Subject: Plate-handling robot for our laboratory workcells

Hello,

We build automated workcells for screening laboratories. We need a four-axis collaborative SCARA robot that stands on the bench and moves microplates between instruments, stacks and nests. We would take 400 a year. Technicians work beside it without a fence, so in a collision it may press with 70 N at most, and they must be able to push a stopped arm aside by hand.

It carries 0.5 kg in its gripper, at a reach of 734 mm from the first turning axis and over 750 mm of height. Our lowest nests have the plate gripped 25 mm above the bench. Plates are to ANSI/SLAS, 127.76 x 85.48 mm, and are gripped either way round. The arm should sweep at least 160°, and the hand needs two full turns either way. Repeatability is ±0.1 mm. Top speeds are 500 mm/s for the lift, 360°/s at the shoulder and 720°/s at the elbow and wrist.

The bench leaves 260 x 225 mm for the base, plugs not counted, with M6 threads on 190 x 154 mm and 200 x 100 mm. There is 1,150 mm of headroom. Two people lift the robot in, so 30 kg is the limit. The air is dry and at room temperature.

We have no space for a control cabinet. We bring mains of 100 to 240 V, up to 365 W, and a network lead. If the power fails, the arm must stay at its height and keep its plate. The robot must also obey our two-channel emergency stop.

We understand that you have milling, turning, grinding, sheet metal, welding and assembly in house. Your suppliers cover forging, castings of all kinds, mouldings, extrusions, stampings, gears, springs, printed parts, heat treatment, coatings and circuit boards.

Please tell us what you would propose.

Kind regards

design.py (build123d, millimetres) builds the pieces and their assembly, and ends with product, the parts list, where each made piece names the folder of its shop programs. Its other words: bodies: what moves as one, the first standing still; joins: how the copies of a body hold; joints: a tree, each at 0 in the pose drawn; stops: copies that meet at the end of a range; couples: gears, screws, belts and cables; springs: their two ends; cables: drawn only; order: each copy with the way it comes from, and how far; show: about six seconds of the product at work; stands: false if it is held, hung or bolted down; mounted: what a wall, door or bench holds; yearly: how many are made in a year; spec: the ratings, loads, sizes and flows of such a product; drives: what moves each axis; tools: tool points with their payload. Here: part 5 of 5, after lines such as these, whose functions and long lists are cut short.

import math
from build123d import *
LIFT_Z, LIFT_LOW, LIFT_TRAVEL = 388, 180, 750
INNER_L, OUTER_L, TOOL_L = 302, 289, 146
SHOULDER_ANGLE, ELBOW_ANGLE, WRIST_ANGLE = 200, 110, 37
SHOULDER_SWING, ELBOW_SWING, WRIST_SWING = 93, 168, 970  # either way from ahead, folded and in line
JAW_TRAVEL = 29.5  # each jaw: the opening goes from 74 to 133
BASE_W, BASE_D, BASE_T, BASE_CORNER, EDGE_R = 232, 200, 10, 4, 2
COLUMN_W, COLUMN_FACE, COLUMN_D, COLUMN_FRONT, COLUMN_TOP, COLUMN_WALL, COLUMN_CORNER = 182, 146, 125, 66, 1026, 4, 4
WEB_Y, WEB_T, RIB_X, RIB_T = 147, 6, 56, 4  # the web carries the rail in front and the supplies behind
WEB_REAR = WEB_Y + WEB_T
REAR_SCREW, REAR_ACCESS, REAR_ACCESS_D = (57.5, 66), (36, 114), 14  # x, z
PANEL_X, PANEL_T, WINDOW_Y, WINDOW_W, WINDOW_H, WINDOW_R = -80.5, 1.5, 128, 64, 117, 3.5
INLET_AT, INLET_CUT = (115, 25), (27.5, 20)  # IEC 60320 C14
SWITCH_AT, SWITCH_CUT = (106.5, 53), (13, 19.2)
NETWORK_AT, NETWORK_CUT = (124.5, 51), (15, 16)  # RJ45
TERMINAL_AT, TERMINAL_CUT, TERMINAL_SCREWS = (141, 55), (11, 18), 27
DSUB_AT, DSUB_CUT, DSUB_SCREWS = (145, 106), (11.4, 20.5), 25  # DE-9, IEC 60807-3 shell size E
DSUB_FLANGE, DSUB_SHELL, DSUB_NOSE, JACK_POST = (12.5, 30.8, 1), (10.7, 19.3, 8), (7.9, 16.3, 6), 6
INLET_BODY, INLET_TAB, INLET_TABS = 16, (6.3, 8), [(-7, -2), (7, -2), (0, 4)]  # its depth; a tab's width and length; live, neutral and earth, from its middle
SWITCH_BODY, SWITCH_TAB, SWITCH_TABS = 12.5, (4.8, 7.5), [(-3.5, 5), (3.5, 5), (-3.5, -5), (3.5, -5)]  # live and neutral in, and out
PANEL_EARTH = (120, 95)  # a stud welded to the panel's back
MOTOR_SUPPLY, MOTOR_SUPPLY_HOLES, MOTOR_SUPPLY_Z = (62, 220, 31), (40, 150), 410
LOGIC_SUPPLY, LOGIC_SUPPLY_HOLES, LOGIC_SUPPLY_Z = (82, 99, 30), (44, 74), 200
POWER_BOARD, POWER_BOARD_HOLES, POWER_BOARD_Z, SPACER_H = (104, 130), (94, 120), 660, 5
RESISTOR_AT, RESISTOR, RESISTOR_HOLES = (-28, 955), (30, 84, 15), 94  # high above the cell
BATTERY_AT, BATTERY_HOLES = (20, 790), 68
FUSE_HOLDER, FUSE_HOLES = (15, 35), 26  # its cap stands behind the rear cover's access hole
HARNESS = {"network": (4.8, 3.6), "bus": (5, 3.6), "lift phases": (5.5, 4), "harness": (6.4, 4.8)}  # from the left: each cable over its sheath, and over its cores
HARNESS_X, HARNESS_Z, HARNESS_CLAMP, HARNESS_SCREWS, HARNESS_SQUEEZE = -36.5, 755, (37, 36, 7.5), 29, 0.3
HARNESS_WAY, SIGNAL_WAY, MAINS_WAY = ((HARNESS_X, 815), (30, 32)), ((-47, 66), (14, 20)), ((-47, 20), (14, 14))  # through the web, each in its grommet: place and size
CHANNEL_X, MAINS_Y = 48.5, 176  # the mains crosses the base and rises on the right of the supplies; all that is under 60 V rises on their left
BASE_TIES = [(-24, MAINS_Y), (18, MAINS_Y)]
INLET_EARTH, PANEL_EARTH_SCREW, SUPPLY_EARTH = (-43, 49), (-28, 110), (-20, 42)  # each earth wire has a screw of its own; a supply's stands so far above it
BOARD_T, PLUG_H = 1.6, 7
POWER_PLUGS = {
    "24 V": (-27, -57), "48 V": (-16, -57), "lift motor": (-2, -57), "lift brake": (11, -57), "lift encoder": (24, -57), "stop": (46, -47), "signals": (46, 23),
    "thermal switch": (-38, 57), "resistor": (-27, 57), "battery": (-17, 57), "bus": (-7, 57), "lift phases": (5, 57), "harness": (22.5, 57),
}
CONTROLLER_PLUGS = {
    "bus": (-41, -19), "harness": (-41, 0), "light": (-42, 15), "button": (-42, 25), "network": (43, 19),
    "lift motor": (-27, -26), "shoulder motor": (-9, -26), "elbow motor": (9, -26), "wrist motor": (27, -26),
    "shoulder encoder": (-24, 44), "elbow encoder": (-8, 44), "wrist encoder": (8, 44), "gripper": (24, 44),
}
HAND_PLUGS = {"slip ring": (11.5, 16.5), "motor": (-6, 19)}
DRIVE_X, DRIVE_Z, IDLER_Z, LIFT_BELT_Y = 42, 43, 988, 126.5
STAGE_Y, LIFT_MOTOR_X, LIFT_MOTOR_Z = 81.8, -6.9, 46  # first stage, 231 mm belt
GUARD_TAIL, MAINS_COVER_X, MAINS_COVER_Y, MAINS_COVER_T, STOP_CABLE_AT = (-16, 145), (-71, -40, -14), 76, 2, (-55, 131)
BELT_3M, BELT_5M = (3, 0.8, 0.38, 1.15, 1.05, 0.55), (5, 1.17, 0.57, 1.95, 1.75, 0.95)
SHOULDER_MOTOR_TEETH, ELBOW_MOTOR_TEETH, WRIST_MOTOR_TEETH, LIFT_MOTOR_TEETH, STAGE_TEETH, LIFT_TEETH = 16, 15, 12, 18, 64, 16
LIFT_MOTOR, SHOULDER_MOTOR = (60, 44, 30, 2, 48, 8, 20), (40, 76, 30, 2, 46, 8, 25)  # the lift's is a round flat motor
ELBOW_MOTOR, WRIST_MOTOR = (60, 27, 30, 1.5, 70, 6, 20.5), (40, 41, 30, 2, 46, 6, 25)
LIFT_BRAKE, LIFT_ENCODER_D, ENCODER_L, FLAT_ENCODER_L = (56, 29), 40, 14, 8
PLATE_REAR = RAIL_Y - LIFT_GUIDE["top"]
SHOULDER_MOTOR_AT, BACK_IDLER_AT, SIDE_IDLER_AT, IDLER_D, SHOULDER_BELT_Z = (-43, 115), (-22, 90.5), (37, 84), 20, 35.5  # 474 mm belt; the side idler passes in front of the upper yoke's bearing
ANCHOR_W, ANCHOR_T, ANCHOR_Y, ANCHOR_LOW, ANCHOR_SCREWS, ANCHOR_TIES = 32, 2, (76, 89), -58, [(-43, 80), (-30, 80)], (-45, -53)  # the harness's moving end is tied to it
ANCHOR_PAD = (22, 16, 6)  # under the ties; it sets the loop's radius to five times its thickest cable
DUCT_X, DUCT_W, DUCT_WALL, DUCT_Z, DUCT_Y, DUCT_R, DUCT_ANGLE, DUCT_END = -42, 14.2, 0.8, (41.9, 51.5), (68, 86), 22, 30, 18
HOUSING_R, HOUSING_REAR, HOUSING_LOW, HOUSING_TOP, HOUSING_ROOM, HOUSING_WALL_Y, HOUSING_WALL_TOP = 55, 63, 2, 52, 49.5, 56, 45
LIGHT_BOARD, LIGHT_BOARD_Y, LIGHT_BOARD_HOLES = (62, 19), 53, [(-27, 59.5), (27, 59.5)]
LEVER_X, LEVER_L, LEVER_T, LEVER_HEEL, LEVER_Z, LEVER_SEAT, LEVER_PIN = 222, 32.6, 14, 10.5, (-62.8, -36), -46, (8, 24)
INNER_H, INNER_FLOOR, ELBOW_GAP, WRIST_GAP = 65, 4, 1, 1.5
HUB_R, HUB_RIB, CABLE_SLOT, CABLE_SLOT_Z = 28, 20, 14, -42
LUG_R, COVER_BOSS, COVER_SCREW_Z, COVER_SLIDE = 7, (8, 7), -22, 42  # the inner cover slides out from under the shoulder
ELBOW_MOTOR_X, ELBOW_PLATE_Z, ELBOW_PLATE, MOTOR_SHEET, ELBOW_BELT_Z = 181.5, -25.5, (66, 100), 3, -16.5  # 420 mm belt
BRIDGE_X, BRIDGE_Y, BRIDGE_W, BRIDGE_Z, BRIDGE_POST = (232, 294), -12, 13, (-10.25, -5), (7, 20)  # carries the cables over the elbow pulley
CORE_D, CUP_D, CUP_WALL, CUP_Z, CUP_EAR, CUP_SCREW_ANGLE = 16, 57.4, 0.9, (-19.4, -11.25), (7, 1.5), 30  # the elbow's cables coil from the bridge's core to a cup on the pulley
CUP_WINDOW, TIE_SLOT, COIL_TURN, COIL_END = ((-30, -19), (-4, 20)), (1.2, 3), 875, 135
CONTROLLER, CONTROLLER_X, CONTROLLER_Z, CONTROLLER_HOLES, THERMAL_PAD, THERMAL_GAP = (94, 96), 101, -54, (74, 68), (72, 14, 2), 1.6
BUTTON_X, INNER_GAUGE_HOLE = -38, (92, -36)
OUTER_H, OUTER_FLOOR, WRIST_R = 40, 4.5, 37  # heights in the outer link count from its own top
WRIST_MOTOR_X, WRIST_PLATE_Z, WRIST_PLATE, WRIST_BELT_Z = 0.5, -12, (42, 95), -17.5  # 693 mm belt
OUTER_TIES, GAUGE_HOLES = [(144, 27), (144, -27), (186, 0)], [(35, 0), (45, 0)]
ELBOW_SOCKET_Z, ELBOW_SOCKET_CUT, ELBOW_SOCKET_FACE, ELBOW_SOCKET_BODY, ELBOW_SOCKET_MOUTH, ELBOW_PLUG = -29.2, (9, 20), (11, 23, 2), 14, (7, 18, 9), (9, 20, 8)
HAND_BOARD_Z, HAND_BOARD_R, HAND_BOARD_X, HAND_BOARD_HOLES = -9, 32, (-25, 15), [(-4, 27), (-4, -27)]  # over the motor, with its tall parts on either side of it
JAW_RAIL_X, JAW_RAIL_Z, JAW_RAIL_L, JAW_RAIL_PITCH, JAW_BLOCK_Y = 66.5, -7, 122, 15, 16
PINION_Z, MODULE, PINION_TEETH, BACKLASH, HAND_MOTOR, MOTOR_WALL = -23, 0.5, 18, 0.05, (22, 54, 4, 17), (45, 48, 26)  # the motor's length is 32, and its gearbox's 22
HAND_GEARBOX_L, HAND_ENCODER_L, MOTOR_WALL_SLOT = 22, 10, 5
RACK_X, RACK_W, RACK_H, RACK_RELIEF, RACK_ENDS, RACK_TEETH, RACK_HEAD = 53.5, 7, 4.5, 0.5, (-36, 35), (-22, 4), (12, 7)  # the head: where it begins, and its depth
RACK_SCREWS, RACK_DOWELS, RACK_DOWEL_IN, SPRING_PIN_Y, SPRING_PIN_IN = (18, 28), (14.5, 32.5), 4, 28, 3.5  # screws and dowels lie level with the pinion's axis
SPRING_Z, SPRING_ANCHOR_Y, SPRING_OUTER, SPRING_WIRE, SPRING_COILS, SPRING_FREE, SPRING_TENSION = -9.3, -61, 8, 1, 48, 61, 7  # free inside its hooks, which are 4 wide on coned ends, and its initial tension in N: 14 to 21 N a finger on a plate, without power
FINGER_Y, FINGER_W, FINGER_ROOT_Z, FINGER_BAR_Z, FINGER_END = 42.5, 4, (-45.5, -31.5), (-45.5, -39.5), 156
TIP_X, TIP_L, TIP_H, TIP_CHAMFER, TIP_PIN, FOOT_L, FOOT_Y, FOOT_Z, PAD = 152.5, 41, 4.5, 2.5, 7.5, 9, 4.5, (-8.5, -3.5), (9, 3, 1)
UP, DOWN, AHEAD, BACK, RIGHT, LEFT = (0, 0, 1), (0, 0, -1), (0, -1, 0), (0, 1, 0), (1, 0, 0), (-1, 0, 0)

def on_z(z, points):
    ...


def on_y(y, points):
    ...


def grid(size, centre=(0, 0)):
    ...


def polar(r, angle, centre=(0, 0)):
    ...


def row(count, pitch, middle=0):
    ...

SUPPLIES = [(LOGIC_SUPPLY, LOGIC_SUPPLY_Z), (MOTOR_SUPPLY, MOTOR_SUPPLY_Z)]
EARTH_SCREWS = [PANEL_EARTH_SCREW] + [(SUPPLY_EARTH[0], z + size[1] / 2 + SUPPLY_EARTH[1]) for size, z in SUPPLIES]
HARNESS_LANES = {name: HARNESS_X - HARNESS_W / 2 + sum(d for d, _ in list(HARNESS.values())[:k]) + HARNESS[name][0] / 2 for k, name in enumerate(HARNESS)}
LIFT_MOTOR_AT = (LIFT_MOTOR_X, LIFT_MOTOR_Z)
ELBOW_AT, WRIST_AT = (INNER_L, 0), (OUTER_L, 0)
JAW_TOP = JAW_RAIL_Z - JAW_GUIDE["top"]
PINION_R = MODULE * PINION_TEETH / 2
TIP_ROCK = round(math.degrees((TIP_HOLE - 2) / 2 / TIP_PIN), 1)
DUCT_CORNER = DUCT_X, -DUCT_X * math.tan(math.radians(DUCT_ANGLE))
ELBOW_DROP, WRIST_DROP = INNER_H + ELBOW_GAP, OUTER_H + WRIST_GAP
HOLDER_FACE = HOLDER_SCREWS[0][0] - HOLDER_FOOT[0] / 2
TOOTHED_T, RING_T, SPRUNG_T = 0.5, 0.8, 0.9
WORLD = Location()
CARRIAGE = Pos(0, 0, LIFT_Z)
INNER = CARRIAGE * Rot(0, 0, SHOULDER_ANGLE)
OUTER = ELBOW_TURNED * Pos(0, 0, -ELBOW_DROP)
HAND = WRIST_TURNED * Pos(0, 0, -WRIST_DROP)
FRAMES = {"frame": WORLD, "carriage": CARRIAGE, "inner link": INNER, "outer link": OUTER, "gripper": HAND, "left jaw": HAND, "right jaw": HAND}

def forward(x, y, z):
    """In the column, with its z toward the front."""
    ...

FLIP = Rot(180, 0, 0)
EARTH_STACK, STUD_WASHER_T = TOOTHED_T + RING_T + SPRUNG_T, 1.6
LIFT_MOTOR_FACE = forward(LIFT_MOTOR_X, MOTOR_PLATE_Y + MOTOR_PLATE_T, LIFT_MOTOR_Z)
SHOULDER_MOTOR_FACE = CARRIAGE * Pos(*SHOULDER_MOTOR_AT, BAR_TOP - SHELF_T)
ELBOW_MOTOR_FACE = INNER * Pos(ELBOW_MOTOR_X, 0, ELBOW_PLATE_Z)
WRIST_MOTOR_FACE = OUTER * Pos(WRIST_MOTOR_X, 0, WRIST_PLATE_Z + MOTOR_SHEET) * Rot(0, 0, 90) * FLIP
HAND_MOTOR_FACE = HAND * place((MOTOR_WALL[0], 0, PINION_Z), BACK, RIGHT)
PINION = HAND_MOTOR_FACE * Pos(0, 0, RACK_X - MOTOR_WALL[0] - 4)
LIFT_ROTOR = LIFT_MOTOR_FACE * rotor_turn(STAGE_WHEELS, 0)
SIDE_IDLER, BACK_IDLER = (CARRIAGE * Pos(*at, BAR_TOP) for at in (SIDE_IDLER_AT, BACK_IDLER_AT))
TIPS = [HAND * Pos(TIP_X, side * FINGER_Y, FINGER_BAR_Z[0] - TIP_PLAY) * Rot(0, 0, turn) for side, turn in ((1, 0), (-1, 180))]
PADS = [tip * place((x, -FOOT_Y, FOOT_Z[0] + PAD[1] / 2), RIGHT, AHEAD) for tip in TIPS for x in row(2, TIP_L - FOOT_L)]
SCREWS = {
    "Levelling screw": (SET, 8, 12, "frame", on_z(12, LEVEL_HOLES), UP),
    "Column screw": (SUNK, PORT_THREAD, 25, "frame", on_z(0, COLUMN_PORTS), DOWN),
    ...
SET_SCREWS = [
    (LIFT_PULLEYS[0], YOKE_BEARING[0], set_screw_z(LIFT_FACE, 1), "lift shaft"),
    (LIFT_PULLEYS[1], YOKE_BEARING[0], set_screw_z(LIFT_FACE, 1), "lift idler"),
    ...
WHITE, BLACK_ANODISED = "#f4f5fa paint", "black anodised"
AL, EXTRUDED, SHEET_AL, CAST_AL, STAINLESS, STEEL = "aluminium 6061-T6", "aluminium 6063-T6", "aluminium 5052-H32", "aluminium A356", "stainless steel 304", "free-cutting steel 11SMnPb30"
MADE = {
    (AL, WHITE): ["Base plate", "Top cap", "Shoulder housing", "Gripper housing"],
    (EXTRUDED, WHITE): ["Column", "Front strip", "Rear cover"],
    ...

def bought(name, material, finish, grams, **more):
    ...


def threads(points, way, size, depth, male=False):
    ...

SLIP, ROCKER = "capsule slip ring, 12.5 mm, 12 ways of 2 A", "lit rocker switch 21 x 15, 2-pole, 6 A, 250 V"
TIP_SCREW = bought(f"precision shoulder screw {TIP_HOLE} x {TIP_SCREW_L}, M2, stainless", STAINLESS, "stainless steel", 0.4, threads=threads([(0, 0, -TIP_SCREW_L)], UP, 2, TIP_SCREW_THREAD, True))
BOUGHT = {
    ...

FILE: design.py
    "Elbow stop pin": bought("hardened dowel pin 6 m6 x 32, steel, ISO 8734", "hardened steel, 60 HRC", "ground steel", 7.1),
    "Shaft key": bought("parallel key DIN6885 A 3 x 3 x 10, steel C45", "steel C45", "bright steel", 0.7),
    "Motor key": bought("parallel key DIN6885 A 2 x 2 x 12, steel C45", "steel C45", "bright steel", 0.4),
    "Motor supply": bought("slim enclosed power supply 48 V 350 W, 7.3 A, fanless, fused, 220 x 62 x 31", "aluminium", "aluminium", 680, threads=threads(on_z(0, grid(MOTOR_SUPPLY_HOLES)), DOWN, 3, 3)),
    "Logic supply": bought("enclosed power supply 24 V 50 W, 2.2 A, fused, 99 x 82 x 30", "aluminium", "aluminium", 230, threads=threads(on_z(0, grid(LOGIC_SUPPLY_HOLES)), DOWN, 3, 3)),
    "Brake resistor": bought("aluminium-cased braking resistor 15 ohm 60 W, with a thermal switch that opens at 130 C", "aluminium", "aluminium", 85),
    "Encoder battery": bought("battery holder with a 3.6 V primary AA cell", "PP", "black plastic", 28),
    "Mains inlet": bought("IEC appliance inlet C14, 10 A, snap-in", "PA6", "black plastic", 16),
    "Mains plug": bought("IEC C13 plug of the mains cord, 10 A 250 V, with moulded strain relief", "PVC", "black plastic", 25),
    "Mains switch": bought(ROCKER, "PA6", "black plastic", 6),
    "Switch rocker": bought(ROCKER, "PC", "#12804a plastic", 1),
    "Network socket": bought("shielded RJ45 panel socket, snap-in", "PA6", "nickel", 7),
    "Terminal socket": bought("flanged terminal header, 2 x 5 ways, 3.5 mm", "PA6", "#5fae62 plastic", 4),
    "Terminal plug": bought("spring terminal plug, 2 x 5 ways, 3.5 mm", "PA6", "#5fae62 plastic", 7),
    "Stop socket": bought("DE-9 panel socket for the emergency stop loop", "PA6", "nickel", 6),
    "Stop jumper": bought("DE-9 jumper plug for the emergency stop loop", "PA6", "black plastic", 5),
    "Jack post": bought("male-female hexagon standoff M2.5 x 6 + 6, 5 across flats, brass", "brass", "nickel", 1.15, threads=threads([(0, 0, -0.7)], UP, 2.5, JACK_POST - 0.7, True) + threads([(0, 0, JACK_POST)], UP, 2.5, JACK_POST - 1.5)),
    "Elbow socket": bought("snap-in panel socket, 2 x 6 ways, 3 mm pitch, 5 A, keyed", "PA6", "black plastic", 4),
    "Elbow plug": bought("latching crimp plug, 2 x 6 ways, 3 mm pitch, 5 A, keyed", "PA6", "black plastic", 3),
    "Earth terminal": bought("ring terminal M4, 1.5 mm2", "copper", "tin", 1),
    "Toothed washer": bought("serrated lock washer M4, DIN 6798 A, 4.3 x 8 x 0.5", "spring steel", "zinc steel", 0.15),
    "Spring washer": bought("spring lock washer M4, DIN 127 B, 4.1 x 7.6 x 0.9", "spring steel", "zinc steel", 0.2),
    "Earth stud": bought("weld stud M4 x 8, ISO 13918 PT, stainless A2", STAINLESS, "stainless steel", 0.7, threads=threads([(0, 0, 8)], UP, 4, 6, True)),
    "Earth washer": {"bought": "ISO7089 M6"},  # lies round the stud's flange
    "Earth nut": {"bought": "ISO4032 M4"},
    "Socket nut": {"bought": "ISO4032 M2.5"},
    "Hole plug": bought("hole plug 6 mm, flat head 8.5, panel 0.8 to 2.5", "PA6", "black plastic", 0.2),
    **{f"{name} grommet": bought("oblong rubber grommet {} x {}, 6 mm panel".format(*way[1]), "rubber", "black rubber", grams) for name, way, grams in (("Harness", HARNESS_WAY, 3), ("Signal", SIGNAL_WAY, 1.5), ("Mains", MAINS_WAY, 1))},
    "Fuse holder": bought("chassis fuse holder, 250 V 6.3 A, with a slow 5 A fuse 5 x 20 in its cap", "PA6", "black plastic", 8),
    "Brake button": bought("momentary push button 7 mm, 24 V 1 A", "PA6", "black plastic", 2, threads=threads([(0, 0, 3)], UP, 7, 7, True)),
    "Button nut": bought("panel nut M7 x 0.75", "brass", "nickel", 0.8, threads=threads([(0, 0, 2)], UP, 7, 2)),
    "Board spacer": bought("aluminium round spacer M3 x 5, plain, outside 6", "aluminium", "aluminium", 0.3),
    "Tie spacer": bought("aluminium round spacer M3 x 8, plain, outside 6", "aluminium", "aluminium", 0.4),
    "Tie mount": bought("screw-on cable tie mount, 14 x 9", "PA6", "white plastic", 0.5),
    "Thermal pad": bought("thermal gap pad 72 x 14 x 2", "silicone", "grey rubber", 4),
    "Cover insert": {"bought": "INSERT M3x4"},
    "Shaft clip": {"bought": "DIN6799 8"},
    "Set screw": {"bought": "ISO4026 M3x4"},
    "Pinion screw": {"bought": "ISO4026 M2x2"},
    "Carriage dowel": {"bought": "ISO2338 4x10"},
    "Link dowel": {"bought": "ISO2338 3x10"},
    "Strip dowel": {"bought": "ISO2338 3x10"},
    "Rack dowel": {"bought": "ISO2338 2x8"},
    "Jaw stop": {"bought": "ISO2338 3x10"},
    "Wrist dowel": {"bought": "ISO2338 2x8"},
    "Tip pin": bought("slotted spring pin ISO 8752 2 x 10, heavy duty, 2.82 kN", "spring steel", "steel", 0.15),
    "Left tip screw": TIP_SCREW,
    "Right tip screw": TIP_SCREW,
    "Spring pin": bought("grooved pin with neck for a spring hook, DIN 1469, 2 x 10", "steel", "steel", 0.2),
    **{name: {"bought": f"{standard} M{size}x{length}"} for name, (standard, size, length, *_) in SCREWS.items()},
}


def copies(name, *numbers):
    """The numbered copies of a piece; all of them for a screw, and else the first."""
    return [f"{name}-{k}" for k in numbers or range(1, len(SCREWS[name][4]) + 1 if name in SCREWS else 2)]


def named(text):
    """Copies from a list such as "Column, Lift block 1 2, Rail screw"."""
    found = []
    for item in text.split(", "):
        words = item.split()
        found += copies(" ".join(w for w in words if not w.isdigit()), *[w for w in words if w.isdigit()])
    return found


BODIES = {
    "lift shaft": "Drive shaft, Lift pulley 1, Stage wheel, Shaft key 1 2, Shaft clip 1, Yoke bearing inner 1 2",
    "lift idler": "Idler shaft, Lift pulley 2, Shaft clip 2, Yoke bearing inner 3 4",
    "lift rotor": "Lift rotor, Motor key, Lift motor pulley",
    "carriage": "Lift block 1 2, Carriage plate, Carriage, Carriage dowel 1 2, Belt clamp, Clamp plate, Shoulder motor, Shoulder encoder, Idler pulley sleeve, Idler sleeve, Shoulder belt, Shoulder housing, "
    "Light board, Light rim, Shoulder cap, Shoulder bearing outer 1 2, Tie mount 1, Tie spacer, Harness anchor, Anchor pad, Cable duct",
    "shoulder rotor": "Shoulder rotor, Shoulder motor pulley",
    "side idler": "Idler pulley",
    "back idler": "Idler roller",
    "inner link": "Inner link, Inner cover, Shoulder shaft, Shoulder shim, Shoulder pulley, Shoulder flange, Shoulder bearing inner 1 2, Shoulder spacer, Link dowel 1, Shoulder stop ring, Shoulder buffer 1 2 3 4, Cover insert 1 2 3 4, Tie mount 2 3, "
    "Controller board, Thermal pad, Brake button, Button nut, Elbow motor plate, Elbow motor, Elbow encoder, Elbow belt, Elbow bearing outer 1 2, Elbow buffer 1 2, Elbow stop lever, Lever pin, Cable bridge",
    "elbow rotor": "Elbow rotor, Elbow motor pulley",
    "outer link": "Outer link, Outer cover, Elbow hub, Elbow shim, Elbow pulley, Elbow flange, Elbow bearing inner 1 2, Elbow spacer, Link dowel 2, Elbow stop pin, Cover insert 5 6 7 8, Tie mount 4 5 6, Belt hatch, "
    "Wrist motor plate, Wrist motor, Wrist encoder, Wrist belt, Wrist bearing outer 1 2, Slip ring bracket, Slip ring, Cable cup, Socket holder, Elbow socket, Elbow plug",
    "wrist rotor": "Wrist rotor, Motor pulley",
    "gripper": "Gripper housing, Gripper cover, Gripper board, Wrist shaft, Wrist shim, Wrist pulley, Wrist flange, Wrist bearing inner 1 2, Wrist spacer, Wrist dowel, Slip ring rotor, Slip ring bush, Gripper motor, "
    "Jaw rail, Jaw stop 1 2, Spring pin 1, Closing spring",
    "gripper rotor": "Gripper rotor, Pinion, Pinion screw",
    "left jaw": "Left jaw, Jaw block 1, Rack 1, Rack dowel 1 2, Spring pin 2, Left finger, Left tip screw, Tip pin 1",
    "right jaw": "Right jaw, Jaw block 2, Rack 2, Rack dowel 3 4, Right finger, Right tip screw, Tip pin 2",
    "left tip": "Finger tip 1, Finger pad 1 2",
    "right tip": "Finger tip 2, Finger pad 3 4",
}


def body(name):
    own_screws = [c for screw, row_ in SCREWS.items() if row_[3] == name for c in copies(screw)]
    return named(BODIES[name]) + own_screws + [f"Set screw-{k}" for k, row_ in enumerate(SET_SCREWS, 1) if row_[3] == name]


def point(frame, *at):
    return [round(v, 3) for v in (frame * Pos(*at)).position]


def heading(frame, way):
    return [round(v, 6) for v in (frame * Pos(*way)).position - frame.position]


def hinge(name, on, moves, frame, **more):
    return {"name": name, "type": "hinge", "on": on, "moves": moves, "at": point(frame, 0, 0, 0), "axis": heading(frame, UP), **more}


def put(text, way=UP, travel=60, frame=WORLD):
    return {"put": [text] if text[0] == "@" else named(text), "from": heading(frame, way), "travel": travel}


def screw_in(*names):
    return [put(name, SCREWS[name][5], SCREWS[name][2] + 5, FRAMES[SCREWS[name][3]]) for name in names]


def set_screw(k):
    return put(f"Set screw {k}", RIGHT, 6, SET_SCREWS[k - 1][0])


def lay(name):
    """A belt is laid slack round its pulleys, and tensioned by the slots of its motor or idler"""
    return {"put": named(name), "in_place": "wound"}


def past_rib(text, side=1):
    """From behind, round the land of the rib on that side."""
    return {"put": named(text), "path": [[0, 8, 0], [-3 * side, 0, 0], [0, 35, 0]]}


def group(name, *steps):
    return {"group": name, "steps": list(steps)}


def bearing_stack(joint):
    """Each bearing is pressed in by its outer ring, from its own side of the land; the spacer lies between them."""
    lower, upper = (f"{joint} bearing outer {k}, {joint} bearing inner {k}" for k in (1, 2))
    return [put(lower, DOWN, 25), put(f"{joint} spacer"), put(upper)]


def flanged_pulley(joint):
    return group(f"{joint} pulley", put(f"{joint} pulley"), put(f"{joint} flange", DOWN, 15), *screw_in(f"{joint} flange screw"))


def yoke(k, shaft, open_side):
    return [
        put(f"Pulley yoke {k}"),
        put(f"Yoke bearing outer {2 * k - 1}, Yoke bearing inner {2 * k - 1}", BACK, 10),
        put(f"Yoke bearing outer {2 * k}, Yoke bearing inner {2 * k}", AHEAD, 10),
        put(f"Lift pulley {k}", open_side, 40),
        put(shaft, BACK, 75),
        *[{**put("Shaft key 1", LEFT, 20), "aside": {"Lift pulley-1": [0, -11, 0]}}] * (k == 1),
        put(f"Shaft clip {k}", RIGHT, 15),
        set_screw(k),
    ]


def jaw(side, k):
    return group(
        f"{side} jaw", put(f"{side} jaw"), put(f"Rack dowel {2 * k - 1} {2 * k}", LEFT, 10, HAND), put(f"Rack {k}", LEFT, 20, HAND), *screw_in(f"{side} rack screw"),
        *[put("Spring pin 2", UP, 15)] * (k == 1),
    )


def finger(side, k, way):
    return [
        put(f"{side} finger", way, 20, HAND), *screw_in(f"{side} finger screw"),
        put(f"Finger tip {k}", DOWN, 12), put(f"{side} tip screw", DOWN, 15), put(f"Tip pin {k}", UP, 12),
        put(f"Finger pad {2 * k - 1} {2 * k}", UP, 8, PADS[2 * k - 1]),
    ]


# Screws in slots are tightened once their belt is on, and the spring is hooked once its jaw is in
# The mains is laid across the base and tied once the column stands. The elbow's cables hang out of its hub, and are drawn to the hatch as the outer link is raised.
ORDER = [
    group(
        "panel", put("Connector panel"), *[put(part, RIGHT, 12) for part in ("Earth stud", "Earth washer", "Earth terminal 5", "Spring washer 5", "Earth nut")],
        *[put(part, LEFT, 30) for part in ("Mains inlet", "Mains switch, Switch rocker", "Network socket", "Terminal socket", "Stop socket", "Hole plug 1 2", "Jack post 1 2 3 4")], put("Socket nut 1 2 3 4", RIGHT, 12),
    ),
    group("lift motor", put("Lift motor, Lift brake, Lift encoder, Lift rotor"), put("Motor key", LEFT, 10, LIFT_ROTOR), put("Lift motor pulley", AHEAD, 25), set_screw(4), put("Lift motor plate", AHEAD, 30), *screw_in("Lift motor screw")),
    group("lower yoke", *yoke(1, "Drive shaft", UP), put("Shaft key 2", LEFT, 10), put("Stage wheel", AHEAD, 25), set_screw(3)),
    group("upper yoke", *yoke(2, "Idler shaft", DOWN)),
    group("lift belt", put("Belt clamp"), put("@lower yoke", DOWN), put("@upper yoke"), lay("Lift belt"), put("Clamp plate", LEFT, 10), *screw_in("Clamp plate screw")),
    group("shoulder motor", put("Shoulder motor, Shoulder encoder, Shoulder rotor"), put("Shoulder motor pulley", UP, 25), set_screw(5)),
    group(
        "carriage", put("Carriage"), put("@shoulder motor", DOWN, 30), *screw_in("Shoulder motor screw"),
        put("Idler pulley sleeve, Idler pulley"), put("Idler sleeve, Idler roller"), *screw_in("Idler screw"),
        put("Tie spacer", LEFT, 25), put("Tie mount 1", LEFT, 25), *screw_in("Carriage tie screw"), put("Harness anchor", DOWN, 20), *screw_in("Anchor screw"), put("Anchor pad", AHEAD, 10),
    ),
    group("shoulder", put("Shoulder housing"), *bearing_stack("Shoulder")),
    *[flanged_pulley(joint) for joint in ("Shoulder", "Elbow", "Wrist")],
    group("elbow motor", put("Elbow motor, Elbow encoder, Elbow rotor"), put("Elbow motor plate"), *screw_in("Elbow motor screw"), put("Elbow motor pulley", UP, 25), set_screw(6)),
    group("inner cover", put("Inner cover"), put("Cover insert 1 2 3 4", DOWN, 8)),
    group(
        "inner link", put("Inner link"), *bearing_stack("Elbow"), put("Lever pin", UP, 70), put("Elbow buffer 1 2", UP, 70), put("Elbow stop lever", UP, 70),
        put("Elbow hub", DOWN), put("Elbow shim"), put("@Elbow pulley"), *screw_in("Elbow pulley screw"),
        put("Brake button", UP, 80), put("Button nut", DOWN, 10), put("Tie mount 2 3", UP, 80), *screw_in("Inner tie screw"), put("Thermal pad"), put("Controller board"), *screw_in("Controller screw"),
        put("@elbow motor", UP, 70), lay("Elbow belt"), *screw_in("Elbow plate screw"), put("Cable cup"), *screw_in("Cup screw"), put("Cable bridge"), *screw_in("Bridge screw"),
        put("Link dowel 1"), put("Shoulder buffer 1 2 3 4"), put("Shoulder stop ring"), put("Shoulder shaft"), *screw_in("Shoulder bolt"),
    ),
    group("wrist motor", put("Wrist motor, Wrist encoder, Wrist rotor"), put("Wrist motor plate", DOWN, 30), *screw_in("Wrist motor screw"), put("Motor pulley", DOWN, 25), set_screw(7)),
    group("outer cover", put("Outer cover"), put("Cover insert 5 6 7 8", DOWN, 8)),
    group(
        "outer link", put("Outer link"), *bearing_stack("Wrist"), put("Wrist shaft", DOWN, 30), put("Wrist shim"), put("@Wrist pulley"), *screw_in("Wrist pulley screw"),
        put("Tie mount 4 5 6"), *screw_in("Outer tie screw"), put("Socket holder"), *screw_in("Socket holder screw"), put("Elbow socket", LEFT, 18, OUTER),
        put("@wrist motor"), lay("Wrist belt"), *screw_in("Wrist plate screw"),
        put("Slip ring bracket"), *screw_in("Bracket screw"), put("Slip ring, Slip ring rotor"), *screw_in("Slip ring screw"), put("Slip ring bush", DOWN, 20),
        put("Link dowel 2"), put("Elbow stop pin"), put("@outer cover", UP, 70), *screw_in("Outer cover screw"),
    ),
    group("gripper motor", put("Gripper motor, Gripper rotor"), put("Pinion", RIGHT, 15, HAND), put("Pinion screw", RIGHT, 4, PINION)),
    jaw("Left", 1),
    jaw("Right", 2),
    group(
        "gripper", put("Gripper housing"), put("Wrist dowel"), put("Spring pin 1, Jaw stop 1 2", DOWN, 40), put("Jaw rail, Jaw block 1 2", DOWN, 40), put("Jaw rail screw 1 2 7 8", DOWN, 10),
        {**put("Jaw rail screw 3 4 5 6", DOWN, 10), "aside": {"Jaw block-1": heading(HAND, (0, JAW_TRAVEL, 0)), "Jaw block-2": heading(HAND, (0, -JAW_TRAVEL, 0))}},
        put("Closing spring", DOWN, 40), put("@Left jaw", DOWN, 40), *screw_in("Left jaw screw"),
    ),
    group(
        "column", put("Column"), put("Harness grommet, Signal grommet, Mains grommet", BACK, 20), put("Lift rail, Lift block 1 2", AHEAD, 90),
        past_rib("Tie mount 7 9 10 11, Jack block"), past_rib("Tie mount 8 12 13 14", -1), put("Motor supply, Logic supply, Brake resistor, Encoder battery, Fuse holder, Board spacer 1 2 3 4", BACK),
        {**put("Rail screw 1 2 3 4 5 6 7 8, Supply screw", AHEAD, 30), "aside": {block: [0, 0, 400] for block in named("Lift block 1 2")}}, put("Rail screw 9 10 11 12 13 14 15 16", AHEAD, 30),
        *[put(f"{part} {k}", way, 15) for k, way in (("1", AHEAD), ("2 3 4", BACK)) for part in ("Toothed washer", "Earth terminal", "Spring washer")],
        *screw_in("Holder screw", "Inlet earth screw", "Earth screw", "Web tie screw", "Jack block screw"),
        put("Power board", BACK), *screw_in("Power board screw"), put("@panel", LEFT, 40), *screw_in("Panel screw"), put("Harness clamp", UP, 300), *screw_in("Harness clamp screw"),
        put("@lift belt", UP, COLUMN_TOP), past_rib("Yoke plate 1 2"), *screw_in("Yoke screw", "Jack screw"), put("Carriage plate", AHEAD, 60), *screw_in("Block screw", "Belt clamp screw"), put("Carriage dowel 1 2", AHEAD, 20),
        {"put": ["@carriage"], "path": [[0, -4.5, 0], [0, 0, 750]]}, *screw_in("Carriage screw"),
    ),
    put("Base plate"), *screw_in("Levelling screw"), put("Strip dowel 1 2, Tie mount 15 16", UP, 15), *screw_in("Base tie screw"), put("@lift motor", UP, 20), *screw_in("Motor plate screw"), put("@column", UP, 170), *screw_in("Column screw"), lay("Stage belt"),

    {"put": ["Drive guard-1"], "path": [[0, 0, 92], [0, -85, 0]]}, {"put": ["Mains cover-1"], "path": [[0, 0, 92], [21, 0, 0], [0, -85, 0]]}, *screw_in("Guard screw"),
    {"put": ["Lower bumper-1"], "path": [[0, 0, 10], [0, -60, 0]]},
    put("@shoulder", UP, 30), *screw_in("Housing screw"),
    put("@inner link", DOWN, 40), put("Shoulder shim", UP, 30), put("@Shoulder pulley", UP, 30), *screw_in("Shoulder pulley screw"), lay("Shoulder belt"), put("Cable duct", UP, 30), *screw_in("Duct screw"),
    {"put": ["@inner cover"], "path": [heading(INNER, (COVER_SLIDE, 0, 0)), [0, 0, 20]]}, put("Inner cover screw", DOWN, INNER_H),
    put("@outer link", DOWN, 70), *screw_in("Elbow bolt"), {"put": ["Elbow plug-1"], "path": [heading(OUTER, (-11, 0, 0)), [0, 0, -20]]}, put("Belt hatch", DOWN, 10), *screw_in("Hatch screw"),
    put("@gripper", DOWN, 15), *screw_in("Wrist bolt"), put("Gripper board", DOWN, 30), *screw_in("Gripper board screw"),
    {"put": ["@gripper motor"], "path": [heading(HAND, (-1.3, 0, 0)), [0, 0, -30]]}, *screw_in("Gripper motor screw"), put("@Right jaw", DOWN, 40), *screw_in("Right jaw screw"),
    {"put": ["Gripper cover-1"], "path": [heading(HAND, (1.5, 0, 0)), [0, 0, -40]]},
    *screw_in("Gripper cover screw"), *finger("Left", 1, BACK), *finger("Right", 2, AHEAD),
    put("Light board"), *screw_in("Light board screw"), put("Light rim"), *screw_in("Rim screw"), put("Shoulder cap"),
    put("Front strip", UP, COLUMN_TOP), put("Rear cover", UP, COLUMN_TOP), *screw_in("Rear cover screw"),
    group("cap", put("Top cap"), put("Lift bumper 1 2", DOWN, 10)), put("@cap", UP, 30), *screw_in("Cap screw", "Strip top screw"),
    put("Stop jumper, Terminal plug, Mains plug", LEFT, 30), *screw_in("Jumper screw"),
]

JOINS = {
    "snap": [("Connector panel", "Mains inlet, Mains switch, Network socket, Hole plug 1 2"), ("Column", "Harness grommet, Signal grommet, Mains grommet"), ("Socket holder", "Elbow socket")],
    "weld": [("Connector panel", "Earth stud")],
    "glue": [
        ("Light rim", "Shoulder cap"), ("Finger tip 1", "Finger pad 1 2"), ("Finger tip 2", "Finger pad 3 4"), ("Inner link", "Shoulder buffer 1 2 3 4, Elbow buffer 1 2"), ("Harness anchor", "Anchor pad"),
        ("Inner link", "Thermal pad"),  # tacky, and squeezed a fifth by the board
    ],
    "press": [
        ("Mains inlet", "Mains plug"), ("Terminal socket", "Terminal plug"), ("Elbow socket", "Elbow plug"),  # plugs, held by their contacts' springs
        ("Pulley yoke 1", "Yoke bearing outer 1 2"), ("Pulley yoke 2", "Yoke bearing outer 3 4"),
        ("Shoulder housing", "Shoulder bearing outer 1 2"), ("Inner link", "Elbow bearing outer 1 2"), ("Outer link", "Wrist bearing outer 1 2"),
        ("Carriage plate", "Carriage dowel 1 2"), ("Inner link", "Link dowel 1, Lever pin"), ("Outer link", "Link dowel 2, Elbow stop pin"), ("Gripper housing", "Wrist dowel, Spring pin 1, Jaw stop 1 2"),
        ("Slip ring bush", "Wrist shaft, Slip ring rotor"),
        ("Inner cover", "Cover insert 1 2 3 4"), ("Outer cover", "Cover insert 5 6 7 8"),  # knurled, and melted in
        ("Base plate", "Strip dowel 1 2"), ("Left jaw", "Rack dowel 1 2"), ("Right jaw", "Rack dowel 3 4"), ("Rack 1", "Spring pin 2"), ("Left finger", "Tip pin 1"), ("Right finger", "Tip pin 2"),
    ],
}

PIECES = {name: {"folder": name.lower().replace(" ", "_"), "material": material, "finish": finish} for (material, finish), names in MADE.items() for name in names}
PIECES["Column"]["inside"] = PIECES["Rear cover"]["inside"] = BLACK_ANODISED


def cable(d, finish, *legs):
    """A cable from corner to corner. Each leg is a body and points on it; a fourth number is a bend's radius, where that is more than the least."""
    corners = [(on, Vector(point(FRAMES[on], *p[:3])), max([3.05 * d, *p[3:]])) for on, *points in legs for p in points]
    ways = [(b[1] - a[1]).normalized() for a, b in zip(corners, corners[1:])]
    through = [(*corners[0][:2], ways[0])]
    for (on, at, r), into, out in zip(corners[1:], ways, ways[1:]):
        reach = max(r * math.tan(math.radians(into.get_angle(out)) / 2), 1)
        through += [(on, at - into * reach, into), (on, at + out * reach, out)]
    through.append((*corners[-1][:2], ways[-1]))
    return {"d": d, "finish": finish, "through": [[on, [round(v, 2) for v in at], [round(v, 4) for v in way]] for on, at, way in through]}


def tab_end(at, depth, tab, off):
    return PANEL_FACE + depth + tab[1], at[0] + off[0], at[1] + off[1]


def terminal(supply, k, rise, layer=0):
    """Down onto one of a supply's five terminals, from the right: live, neutral, earth, minus, plus."""
    size, z = supply
    x, y, top = -row(5, 9.5)[k], WEB_REAR + size[2] - 13 + MAINS_D * (layer + 0.5), z + size[1] / 2
    return [(x, y, top + rise), (x, y, top - 9)]


def power_plug(name, side, over=14):
    """Over the power board from that side, and into a plug."""
    x, y, z = plug_top(name)
    return [(x + side[0], y + over, z + side[1]), (x, y + over, z), (x, y, z)]


def plug_top(name):
    u, v = POWER_PLUGS[name]
    return -u, WEB_REAR + SPACER_H + BOARD_T + PLUG_H, POWER_BOARD_Z + v


def controller_plug(name, z):
    u, v = CONTROLLER_PLUGS[name]
    return [(CONTROLLER_X + u, v, z), (CONTROLLER_X + u, v, CONTROLLER_Z + BOARD_T + PLUG_H)]


def mains_wires(k, finish):
    """The live (0) or the neutral (1): from inlet to switch, through the mains' own grommet, across the base, up the right channel, and from supply to supply."""
    inlet = tab_end(INLET_AT, INLET_BODY, INLET_TAB, INLET_TABS[k])
    switch_in, switch_out = (tab_end(SWITCH_AT, SWITCH_BODY, SWITCH_TAB, at) for at in SWITCH_TABS[k::2])
    side, (x, z) = row(2, MAINS_D + 0.1)[k], MAINS_WAY[0]
    y, channel, tied = MAINS_Y - side, CHANNEL_X + side, WEB_REAR + ON_MOUNT
    rising = [
        switch_out, (x - 3.5 * (1 - k), *switch_out[1:]), (x + side, WEB_Y - 10, z), (x + side, y, z - 1),
        (BASE_TIES[0][0] - 8, y, BASE_T + ON_MOUNT), (channel, y, BASE_T + ON_MOUNT), (channel, y, 36), (channel, tied, 54),
    ]

    def onto(supply):
        (x, y, top), end = terminal(supply, k, 12 + 6 * k)
        return [(channel, tied, top - 44), (channel, y, top - 20), (channel, y, top), (x, y, top), end]

    link = [*terminal(SUPPLIES[0], k, 20 + 6 * k, 1)[::-1], (channel, MAINS_Y - 10 + 8 * k, 285), (channel, tied, 320), *onto(SUPPLIES[1])]
    fuse_in, fuse_out = ([(REAR_ACCESS[0], WEB_REAR + 15, REAR_ACCESS[1] + way * reach) for reach in (FUSE_HOLDER[0] / 2, 18)] for way in (-1, 1))
    feed = [rising + onto(SUPPLIES[0])] if k else [[*rising, (channel, tied, 76), *fuse_in[::-1]], [*fuse_out, (channel, tied, 150), *onto(SUPPLIES[0])]]
    return [cable(MAINS_D, finish, ("frame", *way)) for way in ([inlet, (SWITCH_WAY_X, *inlet[1:]), (SWITCH_WAY_X, *switch_in[1:]), switch_in], *feed, link)]


def earth_lug(at, side=1):
    """Up into the ring terminal under one of the web's earth screws."""
    y = WEB_Y + WEB_T / 2 + side * (WEB_T / 2 + TOOTHED_T + 1.75)
    return [(at[0], y, at[1] - 22), (at[0], y, at[1] - 14)]


def earth_wire(*points):
    return cable(EARTH_D, "#7fb800 plastic", ("frame", *points))


def in_signal_way(x, z, turn):
    """Through the signals' grommet, so far from its middle, from the first y in turn to the second."""
    (mid_x, mid_z), _ = SIGNAL_WAY
    return [(mid_x + x, y, mid_z + z) for y in turn]


def left_channel(name, low, high):
    x, y = LEFT_CHANNEL[name]
    return [(x - CHANNEL_X, WEB_REAR + y, z) for z in (low, high)]


def lift_cable(d, name, high, *start):
    """From the lift's motor, brake or encoder up the left channel to the power board."""
    return cable(d, "black rubber", ("frame", *start, *left_channel(name, 122, high), *power_plug(name, (0, -24))))


def down_shoulder(along, side, z, low, plug):
    """Down the shoulder's shaft, where the bundle twists as the arm swings, and on to the controller."""
    twist = (SHOULDER_ANGLE + DUCT_ANGLE + 180) % 360 - 180
    at = lambda turn: polar(along, turn, polar(side, turn + 90))
    return (
        ("carriage", (*at(-DUCT_ANGLE), z), (*at(-DUCT_ANGLE), 28), (*at(twist / 3 - DUCT_ANGLE), 14)),
        ("inner link", (*at(-twist / 3), 0), (along, side, -13), (along, side, low), (HUB_R + 12 + 2 * min(side, 0), side, low), *controller_plug(plug, low)),
    )


def into_arm(d, start, name, plug):
    """Up beside the carriage and along the duct, which has three lanes in two tiers."""
    (x, y), side, under = DUCT_WAYS[name]
    z, tier, lane = DUCT_Z[0] + DUCT_WALL + under + d / 2, under > 0, DUCT_X + side
    bend = (lane, DUCT_CORNER[1] + side * math.tan(math.radians(DUCT_ANGLE)), z, DUCT_R - side)
    return ("carriage", *start, (x, y, z), (lane, 81.2 + 0.65 * side, z), bend), *down_shoulder(4.6 * tier - 2.3, 1.03 * side, z, 4.6 * tier - 30.5, plug)


def harness_cables(name, start, plug, below):
    """One of the harness's four. In its sheath: through grommet and clamp, round the loop, to the anchor. Then its cores alone, in a sleeve, into the arm."""
    (d, cores), x = HARNESS[name], HARNESS_LANES[name]
    fixed, moving, top, r = WEB_Y - d / 2, ANCHOR_Y[1] - ANCHOR_PAD[2] - d / 2, HARNESS_WAY[0][1] + 10, 20
    front, end = WEB_Y - 4.7, (x, moving, ANCHOR_TIES[0] + 3)
    through = [(x, front + 2 * r + 0.1, top - 30), (x, front + 2 * r + 0.1, top, r), (x, front, top, r), (x, front, top - 30), (x, fixed, HARNESS_Z + 22)]
    loop = [(x, fixed, LOOP_Z, LOOP_R), (x, moving, LOOP_Z, LOOP_R)]
    tail = [end, (x, moving, end[2] + below[0]), below[1:]]
    return [cable(d, "#b9bcc2 plastic", ("frame", *start, *through, *loop), ("carriage", (x, moving, ANCHOR_LOW), end)), cable(cores, "#b9bcc2 plastic", *into_arm(cores, tail, name, plug))]


def off_board(name, *way):
    """A harness cable lies along the board, on its plug's back."""
    x, y, z = plug_top(name)
    return [(x, y + HARNESS[name][0] / 2, z), (x, y + HARNESS[name][0] / 2, z + 10), *way]


def elbow_coil(k, z):
    """Off the bridge, half round its core and down to z, and out to the cup's wall."""
    first, high, steps = COIL_D * (k - 1) - BRIDGE_Y, BRIDGE_Z[0] + DUCT_WALL + COIL_D / 2, 20
    inner, outer = (CORE_D + COIL_D) / 2, (CUP_D - COIL_D) / 2 - CUP_WALL - 0.1

    def corner(r, angle, centre, z):
        return *polar(r / math.cos(math.pi / 8), angle, centre), z, 0.8 * r

    def between(a, b, part):
        return a + (b - a) * min(part, 1)

    down = [corner(between(first, inner, n / 2.5), 292.5 + 45 * n, ELBOW_AT, between(high, z, (n + 0.4) / 2)) for n in range(4)]
    coil = [corner(between(inner, outer, part**0.7), COIL_END - COIL_TURN * (1 - part), (0, 0), z + ELBOW_DROP) for part in row(steps, 1 / steps, 0.5)]
    return [(BRIDGE_X[1] + 2, -first, high), *down], coil


def through_elbow(k, d, finish, plug, y, *past):
    """From the controller past the elbow motor, over the stop lever, up between the belt's runs, along the bridge, round the coil, down the hub, and along the floor to the elbow's plug."""
    low, lane, x, z = -32 - 2.75 * k, BRIDGE_Y - COIL_D * (k - 1), BRIDGE_X[0] - 10, CUP_Z[0] + CUP_WALL + COIL_D / 2 + 2.25 * (2 - k)
    (down, coil), over = elbow_coil(k, z), LEVER_Z[1] + 8 - 2.75 * k
    drop, face = polar(CUP_D / 2 - 3, COIL_END + 38 - 6.5 * k), HOLDER_FACE - ELBOW_SOCKET_FACE[2] - ELBOW_PLUG[2]
    inner = [*controller_plug(plug, low)[::-1], *on_z(low, past), (150, 34.5, low), (x, 34.5, over), (x, lane, over), (x, lane, down[0][2]), *down]
    outer = [*coil, (*drop, z + ELBOW_DROP), (*drop, FLOOR_WAY), (0, 10 + 3 * k, FLOOR_WAY), (40, 10 + 3 * k, FLOOR_WAY), (face - 14, y, ELBOW_SOCKET_Z), (face, y, ELBOW_SOCKET_Z)]
    return cable(d, finish, ("inner link", *inner), ("outer link", *outer))


def wrist_lead(k, d, z, half):
    """From the elbow's socket back under the belt, and up the hub to the side of the wrist's motor or encoder."""
    x, y, rise = SOCKET_BACK + 10 + 3 * k, 3 * k - 3, (-25, -4 - 3.5 * k)
    back = [(x, -19 - 3 * k), (85, -19 - 3 * k), (60, -12 - 3 * k), (0, -12 - 3 * k), rise]
    return cable(d, "black rubber", ("outer link", *on_z(ELBOW_SOCKET_Z, [(SOCKET_BACK, y), (x, y)]), *on_z(FLOOR_WAY, back), (*rise, z - 8), (WRIST_MOTOR_X - half, rise[1], z)))


MAINS_D, EARTH_D, COIL_D, ON_MOUNT, SWITCH_WAY_X = 3, 2.4, 2.5, 5.2, -43
LEFT_CHANNEL = {"stop": (-1.6, 5.3), "signals": (-1.6, 8.4), "network": (-2, 12.5), "lift brake": (1.6, 5.1), "lift motor": (2.2, 8.5), "lift encoder": (2, 12.4), "24 V": (2, 15.6)}  # places in the tied bundle
DUCT_WAYS = {  # where each rises beside the carriage, its lane, and what lies under it
    "bus": ((-69, 78.5), -4.4, 0), "lift phases": ((-66.5, 83), -0.5, 0), "harness": ((-66.5, 89), 3.9, 0),
    "shoulder motor": ((-72.4, 78.5), -4.4, 3.7), "network": ((-70.5, 83), -0.5, 4.1), "shoulder encoder": ((-70.5, 87), 3.9, 4.9),
}
LOOP_Z, LOOP_R = 195, (WEB_Y - ANCHOR_Y[1] + ANCHOR_PAD[2]) / 2 - 0.1
FLOOR_WAY, SOCKET_BACK, HAND_PLUG_Z = OUTER_FLOOR - OUTER_H + 5.5, HOLDER_FACE + ELBOW_SOCKET_BODY, HAND_BOARD_Z - BOARD_T - 5
PANEL_FACE, SHOULDER_MOTOR_FRONT, WRIST_MOTOR_TOP = PANEL_X - PANEL_T, SHOULDER_MOTOR_AT[1] - SHOULDER_MOTOR[0] / 2, WRIST_PLATE_Z + MOTOR_SHEET + WRIST_MOTOR[1]
INLET_EARTH_TAB, STUD_LUG = tab_end(INLET_AT, INLET_BODY, INLET_TAB, INLET_TABS[2]), (PANEL_X + STUD_WASHER_T + 1.75, PANEL_EARTH[0])
CABLES = [
    cable(7, "black rubber", ("frame", (-112, *INLET_AT), (-136, *INLET_AT), (-156, 111, 5), (-188, 110, 5), (-220, 110, 38), (-240, 110, 24))),
    *mains_wires(0, "brown plastic"),
    *mains_wires(1, "blue plastic"),
    earth_wire(INLET_EARTH_TAB, (-38, INLET_AT[0], 27), (-38, 132, 27), *earth_lug(INLET_EARTH, -1)),
    earth_wire((*STUD_LUG, PANEL_EARTH[1] - 14), (*STUD_LUG, 70.5), *in_signal_way(2, 4.5, (PANEL_EARTH[0], 162)), *earth_lug(PANEL_EARTH_SCREW)),
    *[earth_wire(*terminal(supply, 2, 6)[::-1], *earth_lug(at)) for supply, at in zip(SUPPLIES, EARTH_SCREWS[1:])],
    cable(4, "red plastic", ("frame", *terminal(SUPPLIES[1], 4, 10, 0.2)[::-1], *power_plug("48 V", (0, -24)))),
    cable(3, "orange plastic", ("frame", *terminal(SUPPLIES[0], 4, 12)[::-1], *left_channel("24 V", 300, 500), (-30, 186, 545), *power_plug("24 V", (0, -24), 19))),
    *[cable(2.5, "white plastic", ("frame", *power_plug(name, (0, 20))[::-1], (x + 50, 180, 840), (x, 161, 885), (x, 161, RESISTOR_AT[1] - RESISTOR[1] / 2))) for name, x in zip(("resistor", "thermal switch"), row(2, 14, RESISTOR_AT[0]))],
    cable(2, "red plastic", ("frame", *power_plug("battery", (0, 12), 8)[::-1], (BATTERY_AT[0], 164, BATTERY_AT[1] - 42), (BATTERY_AT[0], 164, BATTERY_AT[1] - 29))),
    cable(3, "grey rubber", ("frame", (PANEL_FACE + DSUB_SHELL[2], *DSUB_AT), (STOP_CABLE_AT[0], 138, DSUB_AT[1]), (*STOP_CABLE_AT, 70.5), *in_signal_way(-2, 4.5, (145, 163)), *left_channel("stop", 105, 560), *power_plug("stop", (0, -24), 10))),
    cable(3, "grey rubber", ("frame", (PANEL_FACE + 10, *TERMINAL_AT), *in_signal_way(-2.3, 0.5, (131, 167)), *left_channel("signals", 105, 555), *power_plug("signals", (0, -96), 14))),
    lift_cable(4, "lift motor", 520, *on_y(122, [polar(LIFT_MOTOR[0] / 2, 135, LIFT_MOTOR_AT)]), (-31.5, 128, 72), (-31.5, 166, 72)),
    lift_cable(2.5, "lift brake", 535, *on_y(159, [(LIFT_MOTOR_X, LIFT_MOTOR_Z + LIFT_BRAKE[0] / 2), (LIFT_MOTOR_X, 104)])),
    lift_cable(3, "lift encoder", 550, *on_y(176, [(LIFT_MOTOR_X, LIFT_MOTOR_Z + LIFT_ENCODER_D / 2), (LIFT_MOTOR_X, 82)])),
    *harness_cables("network", [(PANEL_FACE + 16, *NETWORK_AT), *in_signal_way(0, -4.7, (NETWORK_AT[0], 172)), *left_channel("network", 110, 530), (HARNESS_LANES["network"], 185.8, 570), (HARNESS_LANES["network"], 185.8, 760)], "network", (7.5, -69, 83.5, -25)),
    *harness_cables("bus", off_board("bus", (-12, 161, 752), (HARNESS_LANES["bus"], 166, 775)), "bus", (9, -66, 77.5, -22.5)),
    *harness_cables("lift phases", off_board("lift phases", (HARNESS_LANES["lift phases"], 174, 770)), "lift motor", (11.5, -64.5, 83, -19.5)),
    *harness_cables("harness", off_board("harness", (HARNESS_LANES["harness"] + 3, 183, 752)), "harness", (15, -64.5, 88.5, -16)),
    cable(3, "black rubber", *into_arm(3, [(-60, SHOULDER_MOTOR_FRONT, -45), (-70, 78.5, -45)], "shoulder motor", "shoulder motor")),
    cable(2.5, "black rubber", *into_arm(2.5, [(-53, SHOULDER_MOTOR_FRONT + 1, -61), (-68.5, 87, -61)], "shoulder encoder", "shoulder encoder")),
    cable(2, "white plastic", ("carriage", (0, LIGHT_BOARD_Y - 6, HOUSING_WALL_TOP + 4)), *down_shoulder(6, 4.5, HOUSING_WALL_TOP + 4, -22, "light")),
    cable(2, "black rubber", ("inner link", (BUTTON_X, 0, 19 - INNER_H), (BUTTON_X, 0, -35), (HUB_R + 14, 4, -35), *controller_plug("button", -35))),
    *[cable(2.5, "black rubber", ("inner link", (ELBOW_MOTOR_X - ELBOW_MOTOR[0] / 2, y, -32), (146, y, -32), *controller_plug(plug, -32))) for y, plug in ((-22, "elbow motor"), (-8, "elbow encoder"))],
    through_elbow(0, COIL_D, "grey rubber", "gripper", -3),
    through_elbow(1, 2, "black rubber", "wrist encoder", 0),
    through_elbow(2, COIL_D, "black rubber", "wrist motor", 3, (134, 28)),
    wrist_lead(0, COIL_D, WRIST_MOTOR_TOP - 8, WRIST_MOTOR[0] / 2),
    wrist_lead(1, 2, WRIST_MOTOR_TOP + ENCODER_L / 2, WRIST_MOTOR[0] / 2 - 1),
    cable(COIL_D, "grey rubber", ("outer link", (SOCKET_BACK, 4, ELBOW_SOCKET_Z), (SOCKET_BACK + 10, 4, ELBOW_SOCKET_Z), (*OUTER_TIES[0], ELBOW_SOCKET_Z), (212, 12, ELBOW_SOCKET_Z), (212, 8, -5.8), (OUTER_L - 20, 0, -5.8), (OUTER_L - 5.3, 0, -5.8))),
    cable(2, "grey rubber", ("gripper", (0, 0, 10), (0, 0, -7), (16, 0, -7), (25, 16, -7), (25, 16, -24), (*HAND_PLUGS["slip ring"], -24), (*HAND_PLUGS["slip ring"], HAND_PLUG_Z))),
    cable(2, "black rubber", ("gripper", (MOTOR_WALL[0] - HAND_MOTOR[1] - HAND_ENCODER_L, 4, -25), (-29, 8, -25), (-21, 21, -25), (*HAND_PLUGS["motor"], -25), (*HAND_PLUGS["motor"], HAND_PLUG_Z))),
]

product = {
    "name": "Collaborative SCARA plate handler, 750 mm lift",
    "yearly": 400,
    "pieces": PIECES | BOUGHT,
    "bodies": {"frame": [], **{name: body(name) for name in BODIES}},
    "joints": [
        {"name": "lift", "type": "slide", "on": "frame", "moves": "carriage", "at": [0, PLATE_REAR, LIFT_Z], "axis": UP, "range": [LIFT_LOW - LIFT_Z, LIFT_LOW + LIFT_TRAVEL - LIFT_Z]},
        hinge("shoulder", "carriage", "inner link", CARRIAGE, range=row(2, 2 * SHOULDER_SWING, 270 - SHOULDER_ANGLE)),
        hinge("elbow", "inner link", "outer link", OUTER, range=row(2, 2 * ELBOW_SWING, 180 - ELBOW_ANGLE)),
        hinge("wrist", "outer link", "gripper", HAND, range=row(2, 2 * WRIST_SWING, -WRIST_ANGLE)),
        {"name": "grip", "type": "slide", "on": "gripper", "moves": "left jaw", "at": point(HAND, JAW_RAIL_X, JAW_BLOCK_Y, JAW_TOP), "axis": heading(HAND, BACK), "range": [0, JAW_TRAVEL]},
        {"name": "right jaw", "type": "slide", "on": "gripper", "moves": "right jaw", "at": point(HAND, JAW_RAIL_X, -JAW_BLOCK_Y, JAW_TOP), "axis": heading(HAND, AHEAD), "range": [0, JAW_TRAVEL]},
        hinge("lift shaft", "frame", "lift shaft", forward(DRIVE_X, LIFT_BELT_Y, DRIVE_Z)),
        hinge("lift idler", "frame", "lift idler", forward(DRIVE_X, LIFT_BELT_Y, IDLER_Z)),
        hinge("lift rotor", "frame", "lift rotor", LIFT_MOTOR_FACE),
        hinge("shoulder rotor", "carriage", "shoulder rotor", SHOULDER_MOTOR_FACE),
        hinge("side idler", "carriage", "side idler", SIDE_IDLER),
        hinge("back idler", "carriage", "back idler", BACK_IDLER),
        hinge("elbow rotor", "inner link", "elbow rotor", ELBOW_MOTOR_FACE),
        hinge("wrist rotor", "outer link", "wrist rotor", WRIST_MOTOR_FACE * FLIP),
        hinge("gripper rotor", "gripper", "gripper rotor", HAND_MOTOR_FACE),
        hinge("left tip", "left jaw", "left tip", TIPS[0], range=[-TIP_ROCK, TIP_ROCK], holds_by="load"),
        hinge("right tip", "right jaw", "right tip", TIPS[1], range=[-TIP_ROCK, TIP_ROCK], holds_by="load"),
    ],
    "joins": [[a, b, kind] for kind, pairs in JOINS.items() for host, guests in pairs for a in named(host) for b in named(guests)],
    # The shoulder's lug meets its groove's end a quarter of a degree past the range, the elbow's pin its lever half a degree past, and the jaws' blocks each other 0.6 past shut.
    "stops": [
        {"joint": "lift", "at": LIFT_LOW - LIFT_Z, "between": ["Carriage-1", "Lower bumper-1"]},
        {"joint": "lift", "at": LIFT_LOW + LIFT_TRAVEL - LIFT_Z, "between": ["Carriage plate-1", "Lift bumper-2"]},
        {"joint": "grip", "at": JAW_TRAVEL, "between": ["Jaw block-1", "Jaw stop-1"]},
        *[{"joint": f"{side} tip", "at": at, "between": [f"Finger tip-{k}", f"Tip pin-{k}"]} for k, side in enumerate(("left", "right"), 1) for at in (-TIP_ROCK, TIP_ROCK)],
    ],
    "couples": [
        {"follows": "lift shaft", "drive": "lift", "ratio": -360 / (LIFT_TEETH * BELT_5M[0]), "between": ["Lift pulley-1", "Belt clamp-1"], "belt": "Lift belt-1"},
        {"follows": "lift idler", "drive": "lift shaft", "ratio": 1, "between": ["Lift pulley-2", "Lift pulley-1"], "belt": "Lift belt-1"},
        {"follows": "lift rotor", "drive": "lift shaft", "ratio": STAGE_TEETH / LIFT_MOTOR_TEETH, "between": ["Lift motor pulley-1", "Stage wheel-1"], "belt": "Stage belt-1"},
        {"follows": "shoulder rotor", "drive": "shoulder", "between": ["Shoulder motor pulley-1", "Shoulder pulley-1"], "belt": "Shoulder belt-1"},
        {"follows": "side idler", "drive": "shoulder", "between": ["Idler pulley-1", "Shoulder pulley-1"], "belt": "Shoulder belt-1"},
        {"follows": "back idler", "drive": "shoulder", "between": ["Idler roller-1", "Shoulder pulley-1"], "belt": "Shoulder belt-1", "crossed": True},
        {"follows": "elbow rotor", "drive": "elbow", "between": ["Elbow motor pulley-1", "Elbow pulley-1"], "belt": "Elbow belt-1"},
        {"follows": "wrist rotor", "drive": "wrist", "between": ["Motor pulley-1", "Wrist pulley-1"], "belt": "Wrist belt-1"},
        {"follows": "gripper rotor", "drive": "grip", "ratio": -math.degrees(1 / PINION_R), "between": ["Pinion-1", "Rack-1"]},
        {"follows": "right jaw", "drive": "gripper rotor", "ratio": -math.radians(PINION_R), "between": ["Rack-2", "Pinion-1"]},
    ],

    "springs": [{"copy": "Closing spring-1", "from": ["gripper", point(HAND, RACK_X, SPRING_ANCHOR_Y + 1, SPRING_Z)], "to": ["left jaw", point(HAND, RACK_X, SPRING_PIN_Y - 1, SPRING_Z)]}],
    # The loops also hold each axis to what its move needs and 60 N more at the tool, and each finger's squeeze to 23 N.
    # Moves with a plate are planned so that they pull on it with 8.1 N at most.
    "drives": [
        {"joint": "lift", "by": ["Lift motor-1", "Lift rotor-1"], "rated": 131, "peak": 340, "speed": 500, "brake": True},
        {"joint": "shoulder", "by": ["Shoulder motor-1", "Shoulder rotor-1"], "rated": 2.4, "peak": 7.2, "speed": 360},
        {"joint": "elbow", "by": ["Elbow motor-1", "Elbow rotor-1"], "rated": 1.7, "peak": 5.1, "speed": 720},
        {"joint": "wrist", "by": ["Wrist motor-1", "Wrist rotor-1"], "rated": 0.8, "peak": 2.4, "speed": 720},
        {"joint": "grip", "by": ["Gripper motor-1", "Gripper rotor-1"], "rated": 46, "peak": 69, "speed": 100},
    ],
    "tools": [{"on": "Gripper housing-1", "at": point(HAND, TOOL_L, 0, FINGER_BAR_Z[0] + FOOT_Z[0] + PAD[1] / 2), "payload_kg": 0.5}],
    # Mains, 100 to 240 V, 4 A: cord, inlet, two-pole switch, 5 A fuse in the live, both supplies. Its wires are double insulated, 0.75 mm2, with insulated receptacles on the tabs.
    # They pass the web in a grommet of their own and are tied across the base and up the right channel; all that is under 60 V passes in another and rises on the left.
    # Earth: the inlet's wire has a screw of its own on the column, and the panel and each supply have theirs, one ring terminal each, between a toothed and a spring washer on a bare seat;
    # The harness is four chain cables side by side: the network's two screened pairs, 48 V (2 x 0.75 mm2), the lift's phases (3 x 0.5, screened), and 24 V and signals (3 x 0.34 and 13 x 0.14).
    # Their sheaths end at the anchor; the cores, thin-walled, go on in braided sleeves. Every plug is keyed and latched or detented.
    # On each board, plugs of one series and pin count have the same pin-out. Each RS-485 pair has a TVS array at its plug, on the controller and on the gripper board.
    # 48 V, 7.3 A, from the motor supply: fuse, both stop relays, soft start and braking chopper (on at 51.6 V, off at 50.95 V, 175 W) on the power board, then the harness to the controller's four bridges.
    # The braking resistor has a slow 1.5 A fuse, and its thermal switch lies in the feed of both stop channels.
    # Each bridge (6.5 A peak) has two current sensors and its own enable line; at peak the lift takes 5.9 A, the shoulder 4.5, the elbow 4.2 and the wrist 2.1.
    # 24 V, 2.2 A, from the logic supply: fuse, stop relays, lift brake (0.38 A), and through the harness (1.5 A on 0.34 mm2) the controller, light board and, by the slip ring, the gripper board (1 A).
    # 3.3 V and 5 V, 0.5 A, from the controller's converter: processor and encoders. 3.6 V from the cell, through a diode and a resistor, keeps the encoders' count.
    # Lift motor and encoder: plugs on the power board, harness, first bridge. Shoulder and elbow motors and encoders: their own cables to the controller's plugs.
    # Wrist motor, wrist encoder and gripper: three cables from the controller, coiled in the elbow, to one 12-way plug behind the outer link's hatch.
    # Lift brake, 1 N m against the 0.37 of arm and payload: let off by a transistor on the power board only while the stop loop is shut, the bus is over 40 V and the controller asks for it;
    # the release button feeds it from the standing 24 V, also with the stop pressed, through a relay on the power board that first disables the lift's bridge and shorts the lift motor's windings.
    # Gripper motor and encoder: the bridge on the gripper board, with its shunt.
    # Stop loop, category 1: each of two channels on the nine-pin socket feeds one force-guided relay, which a capacitor holds in for 0.6 to 3 s after its channel opens.
    # The lift's brake falls in at once, and the controller, which reads both channels, stops shoulder, elbow and wrist under power: the stretched, loaded arm from 90 deg/s in 10 deg, from 180 in 0.44 s.
    # It then drops the relays, or they drop by themselves, and the bridges short the windings; the gripper keeps its hold. It reads their break contacts, and power returns only on command.
    # Network socket: its own cable to the transformer on the controller. Terminal socket: RS-232 driver and opto-coupler on the power board.
    "cables": CABLES,
    "order": ORDER,
    "show": [
        {"light": True, "seconds": 0.2},
        {"move": {"grip": 20, "lift": -150, "shoulder": 20, "elbow": -40, "wrist": -57}, "seconds": 1},
        {"move": {"grip": 5.7}, "seconds": 0.4},
        {"move": {"lift": 380, "shoulder": 70, "elbow": 70, "wrist": -217}, "seconds": 1.6},
        {"move": {"shoulder": 125, "elbow": 185, "wrist": -340}, "seconds": 1.2},
        {"move": {"grip": 20}, "seconds": 0.4},
        {"move": {"lift": 0, "shoulder": 0, "elbow": 0, "wrist": 0, "grip": 0}, "seconds": 1.8},
    ],
    "stands": False,
    "mounted": ["Base plate-1"],
    "spec": {"grams": 27000, "volts": 230, "watts": 365},
}
